Shops, stockrooms and kitchens move crates and loose goods between delivery door, shelf and worktop all day. They need a wire shelf trolley with three shelves that one person can push from either end, park beside a counter and load from either long side. Shelf heights change with the stock, and the staff who change them carry no spanner or screwdriver.

The trolley is sold through trade catalogues and travels flat-packed, so the customer puts it together. It lives indoors on hard floors, often damp, and is wiped down daily with mild detergent. It isn't hosed.

The maker is a tube and wire workshop with a small machine shop. It has no rolling equipment, and only one of its machines takes work as large as the side of a trolley.

| Need | Target or limit |
|---|---|
| Yearly volume | 4,000 |
| Load | 70 kg spread evenly on each shelf, all three at once |
| Small heavy goods | a 5 kg jar standing anywhere on a shelf |
| Push | 300 N along the trolley at the handle, loaded, brakes on |
| Crates | 600 x 400 x 170 mm, one flat on each shelf, put in from either long side |
| Shelf adjustment | steps of 30 mm or less |
| Height of the grip | 800 to 1,000 mm |
| Floor space, wheels turned any way | 1,050 x 700 mm |
| Parking | by foot, from one long side |
| Largest packed piece | 900 x 550 mm |
| Empty mass | 20 kg at most |
| Works cost | 80 euros at most |

# The design

**What the loads do to a corner**

Each shelf carries 70 kg, or 690 N, which puts 173 N on each corner. With about 17 kg of trolley the total is 227 kg, or 557 N a wheel on a level floor. The push, 900 mm up, tips 300 x 900 / 735 / 2 = 184 N more on to each leading wheel. If all four wheels trail 37 mm back from that end, this adds 2,227 x 37 / 735 / 2 = 56 N, about 800 N in all.

The push is harder on the structure. Parking from one side means two braked wheels, so each resists 150 N lengthwise at floor level. The middle of the handle is 215 mm from their line, which adds 300 x 215 / 735 = 88 N sideways, 174 N together. That force and the offset wheel both bend the leg, and the leg hands the moment to the lowest shelf.

**Two bent frames and no brace**

A trolley welded in one piece can't pack flat. Four loose posts with diagonal braces can, but a brace against the lengthwise push has to cross a long side, where the crates go in. I choose two end frames, each one tube forming two legs and a handle, joined only by the shelves. The shelf corners must then be stiff joints.

Leg centres are 735 x 430 mm. That leaves 700 mm between the corner collars for a 600 mm crate, and 445 mm between the long rails for its 400 mm depth. The handle leans out at 34 degrees, which leaves 45 mm for knuckles beyond the collars.

The tube is 25.4 x 1.5 mm mild steel S235. Its 22.4 mm bore takes a standard 22 mm castor stem. Stainless steel would resist damp without plating, but the cost limit rules it out, so all the frame and shelf steel is chrome plated.

**A shelf lock that tightens under load**

A screw clamp needs a spanner. A pin through the leg needs none, but its collar must slide freely: 0.4 mm of play over a 40 mm collar lets the trolley lean 9 mm at handle height.

A wedge takes up the play. Two ABS sleeve halves clip round the leg, and a steel collar with the same 1.5 degree taper comes down over them. The slope is 0.026, far below the friction between plastic and steel, so the wedge stays locked until tapped from below. A 0.6 mm gap between the halves keeps the squeeze on the leg.

A 0.35 mm rib in each half sits in a groove of the leg and sets the height. Off a groove, the rib holds the halves out and the collar stops about 13 mm high, which is easy to see. There are 21 grooves at 25 mm. A second groove 5 mm above the eighth and the fifteenth helps the user count, though a sleeve clipped there by mistake seats 5 mm too high.

The grooves are round and 0.4 mm deep, leaving 1.1 mm of wall. The section modulus falls from 636 to 457 mm³ and the area to 81 mm². With the top shelf in the highest groove the push gives 300 x 209 / 2 / 457 = 69 MPa. With the bottom shelf in the lowest it gives (174 x 191 + 800 x 37) / 457 + 800 / 81 = 147 MPa. Each step that the bottom shelf goes up or the top one down adds up to 10 MPa, so the instructions keep both within five steps of these grooves: 195 MPa at most, against a yield of 235. The bottom collar then passes on about 85 Nm, taken as all lengthwise.

**Edges deep enough for the corner moment**

Half a shelf's load on one 7 mm rail gives 345 x 735 / 8 / 33.7 = 941 MPa, far too much. A 12 mm rod weighs more than two 7 mm rails and a web, and the 85 Nm at the corner still bends it to 500 MPa. So each edge is a small truss: two 7 mm rails with a 4 mm zigzag between them. With the rails 24 mm apart after welding, the shelf load puts 1.3 kN in each, or 34 MPa. Beside the collar the 85 Nm puts 3.5 kN in each, or 91 MPa. The web stops 47 mm short of the collar, and there the lower rail also bends under about 330 N: 330 x 47 / 2 / 33.7 = 230 MPa. All the shelf wire is S355, which yields at 355 MPa.

**A deck for crates and jars**

The 34 full deck wires run the short way, 3.8 mm thick at 20.5 mm pitch. Spanning 452 mm unaided, each sees 20.3 x 452 / 8 / 5.39 = 213 MPa. In 3 mm wire that becomes 433 MPa, above yield.

A 5 kg jar, taken as 50 N, may stand on only two wires, which alone would reach 524 MPa. Three 7 mm supports run lengthwise underneath and spread it to the neighbours. One short wire at each end fills the space between the collars.

The long zigzags' crests lie under every third deck wire, so the edge load passes through those crossings. Each resistance weld is forged until the wires sink by a quarter of the thinner one: 0.95 mm at a deck wire, 1.75 mm at a support's end.

**What the workshop can make**

The frame has four rotary-draw bends over a mandrel, all at 62 mm radius, with 54 mm of straight tube between the two on each side for the clamp. Without rolling equipment, the grooves are milled on the one large machine after bending. Measuring them from the feet keeps both legs level whatever the bends do. At an estimated 6 minutes a frame this takes 800 hours a year.

Collars are turned from tube, both tapers in one chucking. Wires are straightened and cut, rail ends are mitred to lie on the collars, and zigzags come off a wire former. The sleeve halves are all one moulding, so 96,000 a year come from one tool.

Castors are bought: 75 mm wheels, rated at 100 kg, two with pedal brakes. An M6 bolt with a dome nut holds each stem.

**Feet first**

Each deck is welded from supports, deck wires and upper rails. The trusses follow, then the collars, then plating.

The handles are too wide for the collars and the castor bolts would block them, so shelves go on over bare feet. The customer stands both frames legs up, slides the top shelf past its place, clips the sleeves on and draws the shelf back. The straight leg runs to 664 mm above the feet, and this needs 645. The middle and bottom shelves follow, then the castors. Finally the trolley is stood up and each corner is seated with a soft mallet.

**Check against the brief**

- Shelf load: to be tested. The sums hold, but the welds depend on their set-down, which sample welds must prove.
- Jar: to be tested. One support carrying it alone sees 281 MPa.
- Push: to be tested. The legs reach 195 MPa at the highest permitted bottom shelf, and the 800 N on a leading castor would be just over an 80 kg rating, or 785 N, so the castors are rated at 100 kg, or 981 N, at a somewhat higher price. A deck-wire weld is estimated at about 260 MPa, and the lower long rail beside the collar at about 320 MPa, close to yield.
- Crates: met. The opening is 700 mm long and 216 mm high above the rim, with shelves 250 mm apart.
- Adjustment: met, 25 mm steps, though seating a corner takes a mallet, which must still be added to the pack, and the top and bottom shelves may move only five steps.
- Grip: met, 900 mm.
- Floor space: met, 948 x 611 mm with pedals and wheels turned outward.
- Parking: to be tested. Both pedal brakes are on one long side, but a castor that has turned inward leaves only about 80 mm between its pedal and the shelf edge above for a shoe.
- Packed piece: met. The frame is 808 x 455 mm and a shelf 770 x 465 mm.
- Mass: met, 17.4 kg.
- Damp and detergent: not shown. The chrome has no thickness set yet and hardly reaches inside the tubes. It needs a specification, the bores need rust protection, and plated samples need a damp and detergent test.
- Yearly volume: not shown. A trial frame must confirm the 800 hours of milling, and the hours for turning 48,000 collars and welding 12,000 shelves have to be worked out.
- Works cost: not costed. Materials, bought parts, plating and shop hours must be added up against the 80 euros before release. Plated mild steel, bought castors and a single sleeve moulding serve it. Milled grooves, turned collars and the stronger castors work against it.

The grooves concentrate stress, so the legs need a fatigue test. Climbing a 10 mm sill fully loaded takes about 516 N at each leading wheel. That puts about 225 MPa in the leg with the bottom shelf in its lowest groove, close to yield, and about 365 MPa with it five steps up, so a loaded trolley mustn't be pushed over sills. It works indoors, up to the delivery door, and the 1,032 N for both wheels is far beyond the 300 N push, but a run-up could still bend the legs. A printed film label, 80 x 35 mm, is stuck on top of each handle in the works and states this ban. It leaves 113 mm of straight tube on either side for a hand. The instructions ask for a ramp at any sill on the trolley's way: 1 in 12 takes 2,227 / 12 = 186 N. The buyer has yet to be asked whether this ban is acceptable; if it isn't, the legs need a stronger tube and the shelves stronger edges, since the same moment passes into them. If the floor is so uneven that the trolley rocks on two opposite wheels, each carries 114 kg against a rating of 100, so a test must show that the frame twists enough to leave no wheel with more than 100 kg; four wheels that merely touch the floor don't prove it. If the frame is too stiff, the castors need a higher rating. The wheels aren't sealed against water.

design.py (build123d, millimetres) builds the pieces and their assembly, and ends with product, the parts list, where each made piece names the folder of its shop programs. Its other words: bodies: what moves as one, the first standing still; joins: how the copies of a body hold; joints: a tree, each at 0 in the pose drawn; stops: copies that meet at the end of a range; rolls: how it runs on the floor; order: each copy with the way it comes from, and how far; show: about six seconds of the product at work; along: threaded on before the wire is fixed; carries: the load of its use; yearly: how many are made in a year; spec: the ratings, loads, sizes and flows of such a product.

FILE: design.py
"""Three-tier wire shelf trolley: two tube frames, three wedge-locked shelves, four swivel castors."""
from math import cos, radians, sin, sqrt, tan

from build123d import *


# Layout
SPAN_X, SPAN_Y = 735, 430  # between the legs' centres
FOOT_Z = 105  # the legs' feet, on the castors

# End frames, each one bent tube; heights from the feet
TUBE_D = 25.4
TUBE_WALL = 1.5  # drawn smooth inside, for a standard 22 mm castor stem
LEG_L, BOW_SLANT, BOW_LEAN, BOW_R = 683, 135, 34, 62
GROOVE_FIRST, GROOVE_PITCH, GROOVES = 86, 25, 21
GROOVE_R, GROOVE_DEPTH = 1.5, 0.4  # round and shallow; cut after bending where a tube mill would roll it first
MARK_EVERY, MARK_ABOVE = 7, 5  # every seventh groove is doubled, to count by
BOLT_UP, BOLT_HOLE = 23, 6.6  # clearance for the M6 cross bolt
FOOT_EDGE = 0.5  # leads the feet through the collars
LABEL_L, LABEL_T, LABEL_EDGE = 80, 0.2, 2.5  # film over the handle's top, down to 2.5 above the tube's axis

# Wedge lock
SHELF_GROOVES = (0, 10, 20)  # the grooves that the shelves stand in
TAPER = 1.5  # degrees a side, self-locking
COLLAR_H, COLLAR_WALL, EDGE = 40, 2, 0.3
COLLAR_BORE = 28.4  # at the narrow end
SLEEVE_H = 43
SLEEVE_DRAFT = 1  # on its two ends
SLEEVE_GAP = 0.6  # the halves never meet, so that the collar squeezes them on the leg
SLEEVE_TIGHT = 0.04  # on the diameter, once the collar is tapped home
RIB_DROP, RIB_R, RIB_H = 14, 1.4, 0.35  # stays off the groove's floor, so that the bore grips
HOOK_T, HOOK_SLOT, HOOK_ROOT, HOOK_PLAY = 2, 1.5, 8, 0.1  # two spring hooks clip each half to its mate
BARB_AT, BARB_H, BARB_LAND = 1.7, 0.55, 0.3  # its back slopes at 45 degrees, so that a thumb parts the halves
LEAD_L, LEAD_ANGLE = 1.8, 25  # the barb's lead-in

# Shelf wires
RAIL_D, SUPPORT_D, DECK_D = 7, 7, 3.8
RAIL_DROP, RAIL_OUT, RAIL_MITRE = 5.5, 11, 43
ROOT_GAP = 0.15  # between rail and collar, filled by the weld
DECK_PITCH, DECK_WIRES, SUPPORT_PITCH = 20.5, 34, 175
SUPPORT_PAST = 5  # beyond the end rail's axis, so that the whole weld lies on full wire
SHORT_DECK_L = 398  # one more wire at each end, clear of the collars
WIRE_END = 0.5  # chamfer on the free ends that fingers meet
ZIG_D, ZIG_R, ZIG_ANGLE, ZIG_TAIL = 4, 6, 24, 17
ZIG_EVERY = 3  # a crest lies under every third deck wire
LONG_CRESTS, END_CRESTS = 10, 6
# Each resistance weld is forged until the wires have sunk by a quarter of the thinner one: 0.95 at a deck wire
# (a weld of 3.3 x 4.8) and 1.75 at a support's end (6 across). The jig seats the lower rails 3 higher for it.
SET_DOWN = 0.04  # the wires are drawn just touching

# Castors, bought; x from the swivel axis toward the wheel, z from the floor
HEADINGS = (205, 195, 205, 150)
WHEEL_D, WHEEL_W, TREAD_R, CENTRE_D, TRAIL = 75, 24, 6, 55, 37
STEM_D, STEM_L, STEM_LEAD = 22, 40, 1.5  # standard plain stem for 25.4 x 1.5 tube
CUP_D, CUP_H = 42, 3
KING_D, RACE_D = 12, 30
CROWN_D, CROWN_Z, CROWN_RIM, SEAM = 53, 88, 5, 0.8
LUG, LUG_AT, LUG_TILT = (10, 12, 9), (-22.5, 0, 94), 30
FORK_W, FORK_T, FORK_DRAW_IN, BOSS_R, BELLY_R = 35, 2.5, 30, 12, 18
GUARD_D, GUARD_GAP, AXLE_D = 36, 1.5, 6
ARM_FROM, ARM_TO, ARM_T, ARM_STEP, ARM_DEEP, ARM_TIP = 27, 77, 2, 6, 20, 15
PIVOT, ARM_RIVET, RIVET_D, RIVET_HEAD = (72, 80), (32, 76), 4, 6.5
PEDAL_FROM, PEDAL_TO, PEDAL_W, PEDAL_T, HEEL_W, HEEL_ROOT = 53, 106, 30, 3.5, 28, 8
SHOE, SHOE_R, PEDAL_SWING = (74, 62), 2.5, 20
PLAY = 0.2

# Cross bolt ISO 4017 M6x35, washer ISO 7089, self-locking dome nut DIN 986
M6, M6_AF, BOLT_L, BOLT_HEAD = 6, 10, 35, 4
WASHER_D, WASHER_BORE, WASHER_T = 12, 6.4, 1.6
NUT_HEX, NUT_H, DOME_D = 4.9, 12, 9.5
NUT_THREAD, CAP_DEPTH, CAP_BORE = 7.5, 10, 6.4  # the bolt passes the nylon ring and ends in the hollow cap

# Worked out; heights in a shelf are measured from the collars' top
GROOVE_Z = [GROOVE_FIRST + k * GROOVE_PITCH for k in range(GROOVES)]
MARK_Z = [z + MARK_ABOVE for z in GROOVE_Z[MARK_EVERY::MARK_EVERY]]
GROOVE_RING = TUBE_D / 2 - GROOVE_DEPTH + GROOVE_R  # from the leg's axis to the groove's centre
SHELF_Z = [FOOT_Z + GROOVE_Z[k] + RIB_DROP for k in SHELF_GROOVES]
HOOK_SIDE = HOOK_SLOT / 2 + HOOK_T
HOOK_L = BARB_AT + BARB_H + BARB_LAND + LEAD_L  # past the leg's centre
ZIG_STEP = ZIG_EVERY * DECK_PITCH / 2
ZIG_HEIGHT = ZIG_STEP * tan(radians(ZIG_ANGLE))  # between the corners, before rounding
ZIG_RISE = ZIG_HEIGHT - 2 * ZIG_R * (1 / cos(radians(ZIG_ANGLE)) - 1)
UPPER_LONG_Z = -RAIL_DROP
DECK_Z = UPPER_LONG_Z - (RAIL_D + DECK_D) / 2 + SET_DOWN
SUPPORT_Z = DECK_Z - (DECK_D + SUPPORT_D) / 2 + SET_DOWN
UPPER_END_Z = SUPPORT_Z + (SUPPORT_D + RAIL_D) / 2 - SET_DOWN
ZIG_Z = DECK_Z - (DECK_D + ZIG_D + ZIG_RISE) / 2 + SET_DOWN
LOWER_Z = ZIG_Z - (ZIG_RISE + ZIG_D + RAIL_D) / 2 + SET_DOWN
DECK_L = SPAN_Y + 2 * RAIL_OUT + RAIL_D
SUPPORT_L = SPAN_X + 2 * (RAIL_OUT + SUPPORT_PAST)
AXLE_Z = WHEEL_D / 2
CROWN_TOP = FOOT_Z - CUP_H - PLAY
UP = (Align.CENTER, Align.CENTER, Align.MIN)
DOWN = (Align.CENTER, Align.CENTER, Align.MAX)


def taper_r(z):
    """Radius of the collar's bore at height z."""
    return COLLAR_BORE / 2 - z * tan(radians(TAPER))


def rail_length(span, z):
    """Length on the axis of a rail whose mitred ends face two collars."""
    collar_r = taper_r(z - RAIL_D / 2) + COLLAR_WALL + ROOT_GAP
    return span - 2 * (collar_r - RAIL_OUT * sin(radians(RAIL_MITRE))) / cos(radians(RAIL_MITRE))


def frame_points():
    """Feet and corners of the frame's centre line; the handle leans toward +x."""
    side = [(0, 0), (0, LEG_L), (BOW_SLANT * sin(radians(BOW_LEAN)), LEG_L + BOW_SLANT * cos(radians(BOW_LEAN)))]
    return [Vector(x, -SPAN_Y / 2, z) for x, z in side] + [Vector(x, SPAN_Y / 2, z) for x, z in reversed(side)]


def make_end_frame():
    """One tube from foot to foot."""
    points = frame_points()
    feet = [points[0], points[-1]]
    with BuildPart() as frame:
        with BuildLine():
            FilletPolyline(points, radius=BOW_R)
        with BuildSketch(Plane(points[0])):
            Circle(TUBE_D / 2)
            Circle(TUBE_D / 2 - TUBE_WALL, mode=Mode.SUBTRACT)
        sweep()
        chamfer([end.outer_wire().edge() for end in frame.faces().filter_by(GeomType.PLANE)], FOOT_EDGE)
        with Locations([foot + (0, 0, z) for foot in feet for z in GROOVE_Z + MARK_Z]):
            Torus(GROOVE_RING, GROOVE_R, mode=Mode.SUBTRACT)
        with Locations([Plane.YZ.shift_origin(foot + (0, 0, BOLT_UP)) for foot in feet]):
            Hole(BOLT_HOLE / 2)
    return frame.part


def make_handle_label():
    """Printed with the ban on sills; lies along y, round the handle's axis."""
    with BuildPart() as label:
        with BuildSketch(Plane.XZ):
            Circle(TUBE_D / 2 + LABEL_T)
            Circle(TUBE_D / 2, mode=Mode.SUBTRACT)
        extrude(amount=LABEL_L / 2, both=True)
        split(bisect_by=Plane.XY.offset(LABEL_EDGE), keep=Keep.TOP)
    return label.part


def make_collar():
    top, bottom = taper_r(0), taper_r(-COLLAR_H)
    with BuildPart() as collar:
        with BuildSketch(Plane.XZ) as wall:
            Polygon((top, 0), (bottom, -COLLAR_H), (bottom + COLLAR_WALL, -COLLAR_H), (top + COLLAR_WALL, 0), align=None)
            chamfer(wall.vertices().sort_by(Axis.X)[1:], EDGE)  # the parted inner edge is only tumbled
        revolve(axis=Axis.Z)
    return collar.part


def half_chord(r, depth):
    """Half the width of a round groove or rib."""
    return sqrt(depth * (2 * r - depth))


def sleeve_cone():
    """The sleeve's outside, with its ends drafted toward +y."""
    with BuildPart() as cone:
        Cone(taper_r(-SLEEVE_H) + SLEEVE_TIGHT / 2, taper_r(0) + SLEEVE_TIGHT / 2, SLEEVE_H, align=DOWN)
        for z, way in ((0, 1), (-SLEEVE_H, -1)):
            split(bisect_by=Plane((0, 0, z), z_dir=(0, tan(radians(SLEEVE_DRAFT)), way)), keep=Keep.BOTTOM)
    return cone.part


def make_sleeve_half():
    """Lies on the +y side of the leg; the other half is the same piece, turned round."""
    bore, crest = TUBE_D / 2, HOOK_SIDE + BARB_H
    middle = Plane.YZ.shift_origin((0, 0, -SLEEVE_H / 2))
    rib_z = -RIB_DROP - half_chord(GROOVE_R, GROOVE_DEPTH) + half_chord(RIB_R, RIB_H)  # on the groove's lower edge
    with BuildPart() as sleeve:
        add(sleeve_cone())
        with BuildSketch(Plane.XZ):  # the bore and its rib
            Rectangle(bore, 3 * SLEEVE_H, align=(Align.MIN, Align.CENTER))
            with Locations((bore - RIB_H + RIB_R, rib_z)):
                Circle(RIB_R, mode=Mode.SUBTRACT)
        revolve(axis=Axis.Z, mode=Mode.SUBTRACT)
        with Locations((0, SLEEVE_GAP / 2)):  # the mate's side goes, but for a flat-faced strip under the hooks
            Box(2 * bore, TUBE_D, 3 * SLEEVE_H, align=(Align.CENTER, Align.MAX, Align.CENTER), mode=Mode.SUBTRACT)
        with BuildSketch(middle):  # one edge: two barbed hooks between three slots
            with Locations((SLEEVE_GAP / 2, 0)):
                Rectangle(TUBE_D, 2 * SLEEVE_H, align=(Align.MAX, Align.CENTER))
            with GridLocations(0, HOOK_T + HOOK_SLOT, 1, 3):
                SlotCenterToCenter(2 * HOOK_ROOT, HOOK_SLOT)
            hook = [(SLEEVE_GAP, HOOK_SLOT / 2), (SLEEVE_GAP, HOOK_SIDE), (-BARB_AT, HOOK_SIDE), (-BARB_AT - BARB_H, crest),
                    (LEAD_L - HOOK_L, crest), (-HOOK_L, crest - LEAD_L * tan(radians(LEAD_ANGLE))), (-HOOK_L, HOOK_SLOT / 2)]
            for outline in (hook, [(y, -z) for y, z in reversed(hook)]):
                Polygon(*outline, align=None, mode=Mode.SUBTRACT)
        extrude(amount=TUBE_D, mode=Mode.SUBTRACT)
        with BuildSketch(middle) as notch:  # the other edge: a notch with two lips for the mate's barbs
            with Locations((SLEEVE_GAP / 2, 0)):
                Rectangle(TUBE_D, 2 * SLEEVE_H, align=(Align.MAX, Align.CENTER))
            lip = [(0, HOOK_SIDE + HOOK_PLAY), (BARB_AT + HOOK_PLAY, HOOK_SIDE + HOOK_PLAY),
                   (BARB_AT + BARB_H + HOOK_PLAY, crest + HOOK_PLAY), (HOOK_L + SLEEVE_GAP + HOOK_PLAY, crest + HOOK_PLAY)]
            Polygon(*[(y, -z) for y, z in lip], *reversed(lip), align=None)
            fillet(notch.vertices().group_by(Axis.X)[-1], HOOK_SLOT / 2)
        extrude(amount=-TUBE_D, mode=Mode.SUBTRACT)
    return sleeve.part


def straight_wire(d, length):
    with BuildPart() as wire:
        Cylinder(d / 2, length, rotation=(0, 90, 0))
        chamfer(wire.edges().filter_by(GeomType.CIRCLE), WIRE_END)
    return wire.part


def rail(span, z):
    """Along x, with the collars on its +y side."""
    length = rail_length(span, z)
    with BuildPart() as wire:
        Cylinder(RAIL_D / 2, span, rotation=(0, 90, 0))
        for end in (-1, 1):
            normal = (end * cos(radians(RAIL_MITRE)), sin(radians(RAIL_MITRE)), 0)
            split(bisect_by=Plane((end * length / 2, 0, 0), z_dir=normal), keep=Keep.BOTTOM)
    return wire.part


def zigzag_points(bends, first):
    """Corners of a zigzag along x, between its two tails; the first is a crest (1) or a trough (-1)."""
    corners = [Vector((k - (bends - 1) / 2) * ZIG_STEP, 0, first * (-1) ** k * ZIG_HEIGHT / 2) for k in range(bends)]
    tail = Vector(cos(radians(ZIG_ANGLE)), 0, -first * sin(radians(ZIG_ANGLE))) * ZIG_TAIL
    end = corners[-1] + tail
    return [Vector(-end.X, 0, end.Z), *corners, end]


def zigzag(points):
    with BuildPart() as wire:
        with BuildLine():
            FilletPolyline(points, radius=ZIG_R)
        with BuildSketch(Plane(points[0], z_dir=points[1] - points[0])):
            Circle(ZIG_D / 2)
        sweep()
        chamfer([end.edge() for end in wire.faces().filter_by(GeomType.PLANE)], WIRE_END)
    return wire.part


LONG_ZIGZAG = zigzag_points(2 * LONG_CRESTS + 1, -1)
END_ZIGZAG = zigzag_points(2 * END_CRESTS - 1, 1)


def make_deck_wire():
    return straight_wire(DECK_D, DECK_L)


def make_short_deck_wire():
    return straight_wire(DECK_D, SHORT_DECK_L)


def make_support():
    return straight_wire(SUPPORT_D, SUPPORT_L)


def make_upper_long_rail():
    return rail(SPAN_X, UPPER_LONG_Z)


def make_lower_long_rail():
    return rail(SPAN_X, LOWER_Z)


def make_upper_end_rail():
    return rail(SPAN_Y, UPPER_END_Z)


def make_lower_end_rail():
    return rail(SPAN_Y, LOWER_Z)


def make_long_zigzag():
    return zigzag(LONG_ZIGZAG)


def make_end_zigzag():
    return zigzag(END_ZIGZAG)


def hexagon(height):
    """An M6 bolt head or nut, standing on z = 0."""
    with BuildPart() as head:
        with BuildSketch():
            RegularPolygon(M6_AF / 2, 6, major_radius=False)
        extrude(amount=height)
        Cone(M6_AF / 2 + height - PLAY, M6_AF / 2 - PLAY, height, align=UP, mode=Mode.INTERSECT)
    return head.part


def make_castor_head():
    """Stem, top cup, king pin and lower race."""
    race_top = CROWN_Z + FORK_T - PLAY
    with BuildPart() as head:
        with Locations((0, 0, FOOT_Z)):
            Cylinder(CUP_D / 2, CUP_H, align=DOWN)
            fillet(head.edges().sort_by(Axis.Z)[-1], CUP_H / 2)
            Cylinder(STEM_D / 2, STEM_L, align=UP)
            chamfer(head.edges().sort_by(Axis.Z)[-1], STEM_LEAD)
            Cylinder(KING_D / 2, FOOT_Z - race_top, align=DOWN)
        with Locations((0, 0, race_top)):
            Cylinder(RACE_D / 2, FORK_T, align=DOWN)
        with Locations(Plane.YZ.shift_origin((0, 0, FOOT_Z + BOLT_UP))):
            Hole(BOLT_HOLE / 2)
    return head.part


def fork_plan(inset):
    """The fork seen from above: round at the crown, drawn in to two flat cheeks."""
    r, half, angle = CROWN_D / 2 - inset, FORK_W / 2 - inset, radians(FORK_DRAW_IN)
    x, y = r * sin(angle), r * cos(angle)
    side = [(x, y), (x + (y - half) / tan(angle), half), (ARM_TO + inset, half)]
    with BuildSketch() as plan:
        Circle(r)
        Polygon(*[(x, -y) for x, y in side], *reversed(side), align=None)
    return plan.sketch


def make_castor_fork():
    """Cheeks, crown, thread guards, and the axle bolt with its nut."""
    r = CROWN_D / 2
    sides = [Plane((TRAIL, 0, AXLE_Z), x_dir=(1, 0, 0), z_dir=(0, y, 0)) for y in (-1, 1)]
    with BuildPart() as fork:
        extrude(fork_plan(0), amount=CROWN_Z)
        extrude(fork_plan(FORK_T), amount=CROWN_Z - FORK_T, mode=Mode.SUBTRACT)
        with BuildSketch(Plane.XZ):
            with Locations((TRAIL, AXLE_Z)):
                Circle(BOSS_R)
            with Locations((-r, CROWN_Z), (TRAIL - FORK_T, CROWN_Z)):
                Circle(FORK_T)
            with Locations((0, CROWN_Z - BOSS_R)):
                Circle(BELLY_R)
            make_hull()
        extrude(amount=CROWN_D, both=True, mode=Mode.INTERSECT)
        with BuildSketch(Plane.XZ) as crown:
            Polygon((0, CROWN_Z), (r, CROWN_Z), (r, CROWN_Z + CROWN_RIM), (CUP_D / 2, CROWN_TOP), (0, CROWN_TOP), align=None)
            fillet(crown.vertices().group_by(Axis.X)[-1].sort_by(Axis.Y)[-1], CROWN_RIM)
            with Locations((r, CROWN_Z)):  # the seam under the race cover
                Rectangle(2 * SEAM, 2 * SEAM, mode=Mode.SUBTRACT)
        revolve(axis=Axis.Z)
        with Locations(LUG_AT):  # pressed-out lug
            Box(*LUG, rotation=(0, LUG_TILT, 0))
        Cylinder(RACE_D / 2 + PLAY, CROWN_Z + FORK_T, align=UP, mode=Mode.SUBTRACT)
        Cylinder(KING_D / 2 + PLAY, FOOT_Z, align=UP, mode=Mode.SUBTRACT)
        with Locations([side.offset(WHEEL_W / 2) for side in sides]):
            Cone(GUARD_D / 2, GUARD_D / 2 - GUARD_GAP, (FORK_W - WHEEL_W) / 2 - FORK_T, align=UP)
        with BuildSketch(*[side.offset(FORK_W / 2) for side in sides]):
            RegularPolygon(M6_AF / 2, 6, major_radius=False)
        extrude(amount=BOLT_HEAD)
        with Locations(sides[1].offset(-FORK_W / 2)):
            Cylinder(AXLE_D / 2, FORK_W + 2 * BOLT_HEAD, align=UP)
    return fork.part


def make_braked_fork():
    """The same fork, with the riveted channel that carries the pedal."""
    half = FORK_W / 2 + ARM_T
    with BuildPart() as fork:
        with BuildSketch(Plane.XZ) as side:
            Polygon((TRAIL, CROWN_Z), (TRAIL, CROWN_Z - ARM_STEP), (ARM_FROM, CROWN_Z - ARM_STEP),
                    (ARM_FROM, CROWN_Z - ARM_DEEP), (ARM_TO, CROWN_Z - ARM_TIP), (ARM_TO, CROWN_Z), align=None)
            fillet(side.vertices().group_by(Axis.X)[0] + side.vertices().group_by(Axis.X)[-1], ARM_T)
        extrude(amount=half, both=True)
        with BuildSketch(Plane.YZ.shift_origin((0, 0, CROWN_Z))):  # the channel's two bends
            RectangleRounded(2 * half, CROWN_Z, FORK_T, align=(Align.CENTER, Align.MAX))
        extrude(amount=PEDAL_TO, mode=Mode.INTERSECT)
        with Locations((0, 0, CROWN_Z - ARM_T)):
            Box(2 * PEDAL_TO, FORK_W, CROWN_Z, align=DOWN, mode=Mode.SUBTRACT)
        with Locations((PEDAL_FROM - ARM_T / 2, 0, CROWN_Z)):  # the pedal's window
            Box(PEDAL_TO, PEDAL_W + 2 * PLAY, ARM_DEEP, align=(Align.MIN, Align.CENTER, Align.MAX), mode=Mode.SUBTRACT)
        with Locations((PEDAL_FROM, 0, CROWN_Z - PEDAL_T)):  # the released pedal lies on this bridge
            Box(4 * ARM_T, FORK_W, ARM_T, align=DOWN)
        with Locations((PIVOT[0], 0, PIVOT[1])):
            Cylinder(RIVET_D / 2, 2 * half, rotation=(90, 0, 0))
        with Locations([(x, y, z) for x, z in (PIVOT, ARM_RIVET) for y in (-half, half)]):
            Cylinder(RIVET_HEAD / 2, ARM_T, rotation=(90, 0, 0))
        add(make_castor_fork())
        with Locations((TRAIL, 0, CROWN_Z)):  # the seam between fork and channel
            Box(2 * SEAM, 2 * half, FORK_T, align=DOWN, mode=Mode.SUBTRACT)
    return fork.part


def make_castor_wheel():
    """Tread, centre set in a little, recesses for the guards, hub."""
    with BuildPart() as wheel:
        with Locations(Plane.XZ.shift_origin((TRAIL, 0, AXLE_Z))):
            Cylinder(WHEEL_D / 2, WHEEL_W)
            fillet(wheel.edges().filter_by(GeomType.CIRCLE), TREAD_R)
            for r, width in ((CENTRE_D / 2, WHEEL_W - GUARD_GAP), (GUARD_D / 2 + GUARD_GAP, WHEEL_W / 2)):
                Cylinder(r, WHEEL_W, mode=Mode.SUBTRACT)
                Cylinder(r, width)
            Cylinder(BOSS_R, WHEEL_W - 2 * PLAY)
            Hole((AXLE_D + PLAY) / 2)
    return wheel.part


def make_brake_pedal():
    """Treading on its outer end swings the heel into the tread; toggle and swivel lock are inside the unit."""
    under = CROWN_Z - PEDAL_T
    with BuildPart() as pedal:
        with BuildSketch(Plane.XY.offset(under)):
            with Locations(((PEDAL_FROM + PEDAL_TO) / 2, 0)):
                RectangleRounded(PEDAL_TO - PEDAL_FROM, PEDAL_W, PEDAL_T)
        extrude(amount=PEDAL_T)
        fillet(pedal.edges().group_by(Axis.Z)[-1], PEDAL_T / 3)
        with BuildSketch(Plane.XZ):
            Polygon((PIVOT[0] - HEEL_ROOT, under), (SHOE[0] - SHOE_R + PLAY, SHOE[1]), (SHOE[0] + SHOE_R - PLAY, SHOE[1]),
                    (PIVOT[0] + HEEL_ROOT, PIVOT[1]), (PEDAL_TO - HEEL_ROOT, under), align=None)
            with Locations(SHOE):
                Circle(SHOE_R)
            with Locations(PIVOT):
                Circle((RIVET_D + PLAY) / 2, mode=Mode.SUBTRACT)
        extrude(amount=HEEL_W / 2, both=True)
    return pedal.part


def make_cross_bolt():
    with BuildPart() as bolt:
        add(hexagon(BOLT_HEAD))
        Cylinder(M6 / 2, BOLT_L, align=DOWN)
    return bolt.part


def make_washer():
    with BuildPart() as washer:
        Cylinder(WASHER_D / 2, WASHER_T, align=UP)
        Hole(WASHER_BORE / 2)
    return washer.part


def make_dome_nut():
    with BuildPart() as nut:
        Cylinder(DOME_D / 2, NUT_H, align=UP)
        fillet(nut.edges().sort_by(Axis.Z)[-1], DOME_D / 2 - PLAY)
        add(hexagon(NUT_HEX))
        Cylinder(M6 / 2, NUT_THREAD, align=UP, mode=Mode.SUBTRACT)
        with Locations((0, 0, NUT_THREAD)):
            Cylinder(CAP_BORE / 2, CAP_DEPTH - NUT_THREAD, align=UP, mode=Mode.SUBTRACT)
    return nut.part


# Places. Corners go near left, near right, far left, far right; shelves from the bottom up.
CORNERS = [(x * SPAN_X / 2, y * SPAN_Y / 2) for y in (-1, 1) for x in (-1, 1)]
SHELVES = [Pos(0, 0, z) for z in SHELF_Z]

LONG_EDGES = [shelf * Rot(0, 0, a) * Pos(0, -SPAN_Y / 2 - RAIL_OUT) for shelf in SHELVES for a in (0, 180)]
END_EDGES = [shelf * Rot(0, 0, a) * Pos(0, -SPAN_X / 2 - RAIL_OUT) for shelf in SHELVES for a in (-90, 90)]
COLLARS = [shelf * Pos(x, y) for shelf in SHELVES for x, y in CORNERS]
DECK_X = [(k - (DECK_WIRES - 1) / 2) * DECK_PITCH for k in range(DECK_WIRES)]
SHORT_DECK_X = [DECK_X[0] - DECK_PITCH, DECK_X[-1] + DECK_PITCH]
CASTORS = [Pos(x, y) * Rot(0, 0, a) for (x, y), a in zip(CORNERS, HEADINGS)]
BOLTS = [Pos(x, y, FOOT_Z + BOLT_UP) * Rot(0, 90 if x > 0 else -90, 0) for x, y in CORNERS]  # heads outward
HANDLES = [Rot(0, 0, a) * Pos(SPAN_X / 2 + frame_points()[2].X, 0, FOOT_Z + frame_points()[2].Z) for a in (180, 0)]

if __name__ == "__main__":
    frame, collar, sleeve = make_end_frame(), make_collar(), make_sleeve_half()
    deck_wire, short_wire, support = make_deck_wire(), make_short_deck_wire(), make_support()
    upper_long, lower_long, long_zigzag = make_upper_long_rail(), make_lower_long_rail(), make_long_zigzag()
    upper_end, lower_end, end_zigzag = make_upper_end_rail(), make_lower_end_rail(), make_end_zigzag()
    head, fork, braked_fork = make_castor_head(), make_castor_fork(), make_braked_fork()
    wheel, pedal = make_castor_wheel(), make_brake_pedal()
    bolt, washer, nut = make_cross_bolt(), make_washer(), make_dome_nut()
    label = make_handle_label()
    assembly = Compound(children=[
        *[Rot(0, 0, a) * Pos(SPAN_X / 2, 0, FOOT_Z) * frame for a in (180, 0)],  # End frame
        *[at * collar for at in COLLARS],  # Collar
        *[at * Rot(0, 0, a) * sleeve for at in COLLARS for a in (0, 180)],  # Sleeve half
        *[at * Pos(x, 0, DECK_Z) * Rot(0, 0, 90) * deck_wire for at in SHELVES for x in DECK_X],  # Deck wire
        *[at * Pos(x, 0, DECK_Z) * Rot(0, 0, 90) * short_wire for at in SHELVES for x in SHORT_DECK_X],  # Short deck wire
        *[at * Pos(0, k * SUPPORT_PITCH, SUPPORT_Z) * support for at in SHELVES for k in (-1, 0, 1)],  # Support
        *[at * Pos(0, 0, UPPER_LONG_Z) * upper_long for at in LONG_EDGES],  # Upper long rail
        *[at * Pos(0, 0, ZIG_Z) * long_zigzag for at in LONG_EDGES],  # Long zigzag
        *[at * Pos(0, 0, LOWER_Z) * lower_long for at in LONG_EDGES],  # Lower long rail
        *[at * Pos(0, 0, UPPER_END_Z) * upper_end for at in END_EDGES],  # Upper end rail
        *[at * Pos(0, 0, ZIG_Z) * end_zigzag for at in END_EDGES],  # End zigzag
        *[at * Pos(0, 0, LOWER_Z) * lower_end for at in END_EDGES],  # Lower end rail
        *[Pos(x, y) * head for x, y in CORNERS[:2]],  # Braked castor head
        *[at * braked_fork for at in CASTORS[:2]],  # Braked castor fork
        *[at * wheel for at in CASTORS[:2]],  # Braked castor wheel
        *[at * pedal for at in CASTORS[:2]],  # Braked castor pedal
        *[Pos(x, y) * head for x, y in CORNERS[2:]],  # Plain castor head
        *[at * fork for at in CASTORS[2:]],  # Plain castor fork
        *[at * wheel for at in CASTORS[2:]],  # Plain castor wheel
        *[at * Pos(0, 0, TUBE_D / 2 + WASHER_T) * bolt for at in BOLTS],  # Cross bolt
        *[at * Pos(0, 0, TUBE_D / 2) * washer for at in BOLTS],  # Washer
        *[at * Rot(180, 0, 0) * Pos(0, 0, TUBE_D / 2) * nut for at in BOLTS],  # Dome nut
        *[at * label for at in HANDLES],  # Handle label
    ])


def names(piece, set_number, count):
    """The copies of a piece that belong to one shelf or corner."""
    return [f"{piece}-{set_number * count + k + 1}" for k in range(count)]


def put(copies, way, travel, **more):
    return {"put": copies, "from": way, "travel": travel, **more}


joins, order, bodies, joints, stops, wheels, decks = [], [], {"frame": []}, [], [], [], []
ABOVE, BELOW = [0, 0, 1], [0, 0, -1]

# Shelves: wires are resistance welded where they cross; rail ends are MIG welded to the collars, beads not drawn
shelf_copies = []
for s in range(len(SHELVES)):
    deck, short = names("Deck wire", s, DECK_WIRES), names("Short deck wire", s, 2)
    supports, collars = names("Support", s, 3), names("Collar", s, 4)
    long_up, long_zig, long_low = (names(n, s, 2) for n in ("Upper long rail", "Long zigzag", "Lower long rail"))
    end_up, end_zig, end_low = (names(n, s, 2) for n in ("Upper end rail", "End zigzag", "Lower end rail"))
    on_crests = deck[ZIG_EVERY:-ZIG_EVERY:ZIG_EVERY]
    welds = [(a, b) for a in deck for b in supports + long_up] + [(a, b) for a in supports for b in short + end_up]
    welds += [(a, b) for a in long_zig for b in on_crests]
    welds += [*zip(long_zig, long_low), *zip(end_zig, end_up), *zip(end_zig, end_low)]
    for k, corner in enumerate(collars):
        welds += [(r, corner) for r in (long_up[k // 2], long_low[k // 2], end_up[k % 2], end_low[k % 2])]
    joins += [[a, b, "weld"] for a, b in welds]
    trusses = [f"truss {4 * s + k + 1}" for k in range(4)]  # troughs are welded first, where the electrodes reach them
    order += [{"group": truss, "steps": [{"put": [zig]}, put([low], BELOW, 20)]}
              for truss, zig, low in zip(trusses, long_zig + end_zig, long_low + end_low)]
    order.append({"group": f"shelf {s + 1}", "steps": [
        {"put": supports}, put(deck + short, ABOVE, 20), put(long_up + end_up, ABOVE, 20),
        put(["@" + truss for truss in trusses], BELOW, 30), put(collars, BELOW, 50)]})
    shelf_copies.append(deck + short + supports + collars + long_up + long_zig + long_low + end_up + end_zig + end_low)
    decks.append(deck + short)

# Each shelf is slid past its place, its sleeve halves are clipped together round the legs, and it is tapped back on to them.
for n in (1, 2):  # the labels are stuck on in the works
    joins.append([f"Handle label-{n}", f"End frame-{n}", "glue"])
    order.append({"group": f"labelled frame {n}", "steps": [
        {"put": [f"End frame-{n}"]}, put([f"Handle label-{n}"], ABOVE, 20)]})
order += [{"put": ["@shelf 3"]}, put(["@labelled frame 1", "@labelled frame 2"], ABOVE, SHELF_Z[-1])]
for s in reversed(range(len(SHELVES))):
    if s < len(SHELVES) - 1:
        order.append(put([f"@shelf {s + 1}"], BELOW, SHELF_Z[s]))
    halves = names("Sleeve half", s, 8)
    lifted = {copy: [0, 0, SLEEVE_H + 2] for copy in shelf_copies[s]}
    order += [put(halves[::2], [0, 1, 0], 20, aside=lifted), put(halves[1::2], [0, -1, 0], 20, aside=lifted)]
    for far, near, corner in zip(halves[::2], halves[1::2], names("Collar", s, 4)):
        joins.append([near, far, "snap"])
        joins.append([near, corner, "press"])  # the clipped pair is one self-locking wedge, tightened by load and freed by a tap

# Castors
for k, ((x, y), at) in enumerate(zip(CORNERS, CASTORS)):
    n, braked = k + 1, k < 2
    unit = {part: f"{'Braked' if braked else 'Plain'} castor {part}-{k % 2 + 1}"
            for part in ("head", "fork", "wheel", "pedal")[:4 if braked else 3]}
    across = list(at.y_axis.direction)
    bodies |= {f"fork {n}": [unit["fork"]], f"wheel {n}": [unit["wheel"]]}
    joints += [{"name": f"swivel {n}", "type": "hinge", "on": "frame", "moves": f"fork {n}", "at": [x, y, CROWN_TOP], "axis": ABOVE},
               {"name": f"wheel {n}", "type": "hinge", "on": f"fork {n}", "moves": f"wheel {n}",
                "at": list((at * Pos(TRAIL, 0, AXLE_Z)).position), "axis": across}]
    wheels.append([f"wheel {n}", unit["wheel"]])
    if braked:  # the unit's own toggle holds the pedal, presses a leaf on the tread and locks the swivel too
        bodies[f"pedal {n}"] = [unit["pedal"]]
        joints.append({"name": f"brake {n}", "type": "hinge", "on": f"fork {n}", "moves": f"pedal {n}",
                       "at": list((at * Pos(PIVOT[0], 0, PIVOT[1])).position), "axis": across,
                       "range": [0, PEDAL_SWING], "holds_by": [unit["pedal"], unit["fork"]]})
        stops += [{"joint": f"brake {n}", "at": 0, "between": [unit["pedal"], unit["fork"]]},
                  {"joint": f"brake {n}", "at": PEDAL_SWING, "between": [unit["pedal"], unit["wheel"]]}]
    outward, inward = [1 if x > 0 else -1, 0, 0], [-1 if x > 0 else 1, 0, 0]
    order += [put(list(unit.values()), BELOW, STEM_L + 10), put([f"Washer-{n}"], outward, 10),
              put([f"Cross bolt-{n}"], outward, BOLT_L + 5), put([f"Dome nut-{n}"], inward, 15)]

GRIP = [-SPAN_X / 2 - frame_points()[2].X, 0, FOOT_Z + frame_points()[2].Z]  # the middle of the left handle
TUBE_STEEL = "mild steel S235"
WIRE_STEEL = "structural steel S355"
STEELS = {TUBE_STEEL: ["End frame", "Collar"],
          WIRE_STEEL: ["Deck wire", "Short deck wire", "Support", "Upper long rail", "Lower long rail",
                       "Upper end rail", "Lower end rail", "Long zigzag", "End zigzag"]}
BRAKED = "swivel castor 75 x 24, grey rubber, plain stem 22 x 40 with cross hole, total-stop brake, 100 kg"
PLAIN = "swivel castor 75 x 24, grey rubber, plain stem 22 x 40 with cross hole, 100 kg"
ZINC = {"material": "zinc steel", "finish": "zinc steel"}
RUBBER = {"material": "rubber", "finish": "#858282 rubber"}  # a rubber tread on a polypropylene centre

product = {
    "name": "Three-tier wire shelf trolley",
    "yearly": 4000,
    "pieces": {
        **{name: {"folder": name.lower().replace(" ", "_"), "material": steel, "finish": "chrome"}
           for steel, pieces in STEELS.items() for name in pieces},
        "Sleeve half": {"folder": "sleeve_half", "material": "ABS", "finish": "black plastic"},
        "Braked castor head": {"bought": BRAKED, "grams": 150, **ZINC},
        "Braked castor fork": {"bought": BRAKED, "grams": 230, **ZINC},
        "Braked castor wheel": {"bought": BRAKED, "grams": 100, **RUBBER},
        "Braked castor pedal": {"bought": BRAKED, "grams": 15, "material": "PA6", "finish": "#858282 plastic"},
        "Plain castor head": {"bought": PLAIN, "grams": 150, **ZINC},
        "Plain castor fork": {"bought": PLAIN, "grams": 180, **ZINC},
        "Plain castor wheel": {"bought": PLAIN, "grams": 100, **RUBBER},
        "Cross bolt": {"bought": "ISO4017 M6x35"},
        "Washer": {"bought": "ISO7089 M6"},
        "Dome nut": {"bought": "self-locking dome nut DIN 986 M6", "grams": 4, **ZINC,
                     "threads": [{"male": False, "d": M6, "pitch": 1, "from": [0, 0, 0], "to": [0, 0, NUT_THREAD]}]},
        "Handle label": {"bought": "self-adhesive PVC film label 80 x 35 x 0.2, print under clear film: no sills when loaded, use a ramp",
                         "grams": 1, "material": "PVC", "finish": "#f2c230 plastic"},
    },
    "bodies": bodies,
    "joins": joins,
    "joints": joints,
    "stops": stops,
    "rolls": {"along": [1, 0, 0], "wheels": wheels},
    "order": order,
    "carries": [{"on": deck, "newtons": 690} for deck in decks],  # 70 kg a shelf, evenly spread
    "spec": {"size": [None, None, 915], "loads": [{"on": "End frame-1", "newtons": 300, "way": [1, 0, 0], "at": GRIP}]},
    "show": [
        {"move": {f"swivel {k + 1}": 360 + 180 - a for k, a in enumerate(HEADINGS)}, "seconds": 2},
        {"move": {"roll": 500}, "seconds": 2.5},
        {"move": {"brake 1": PEDAL_SWING, "brake 2": PEDAL_SWING}, "seconds": 1},
        {"move": {"brake 1": 0, "brake 2": 0}, "seconds": 0.7},
    ],
}
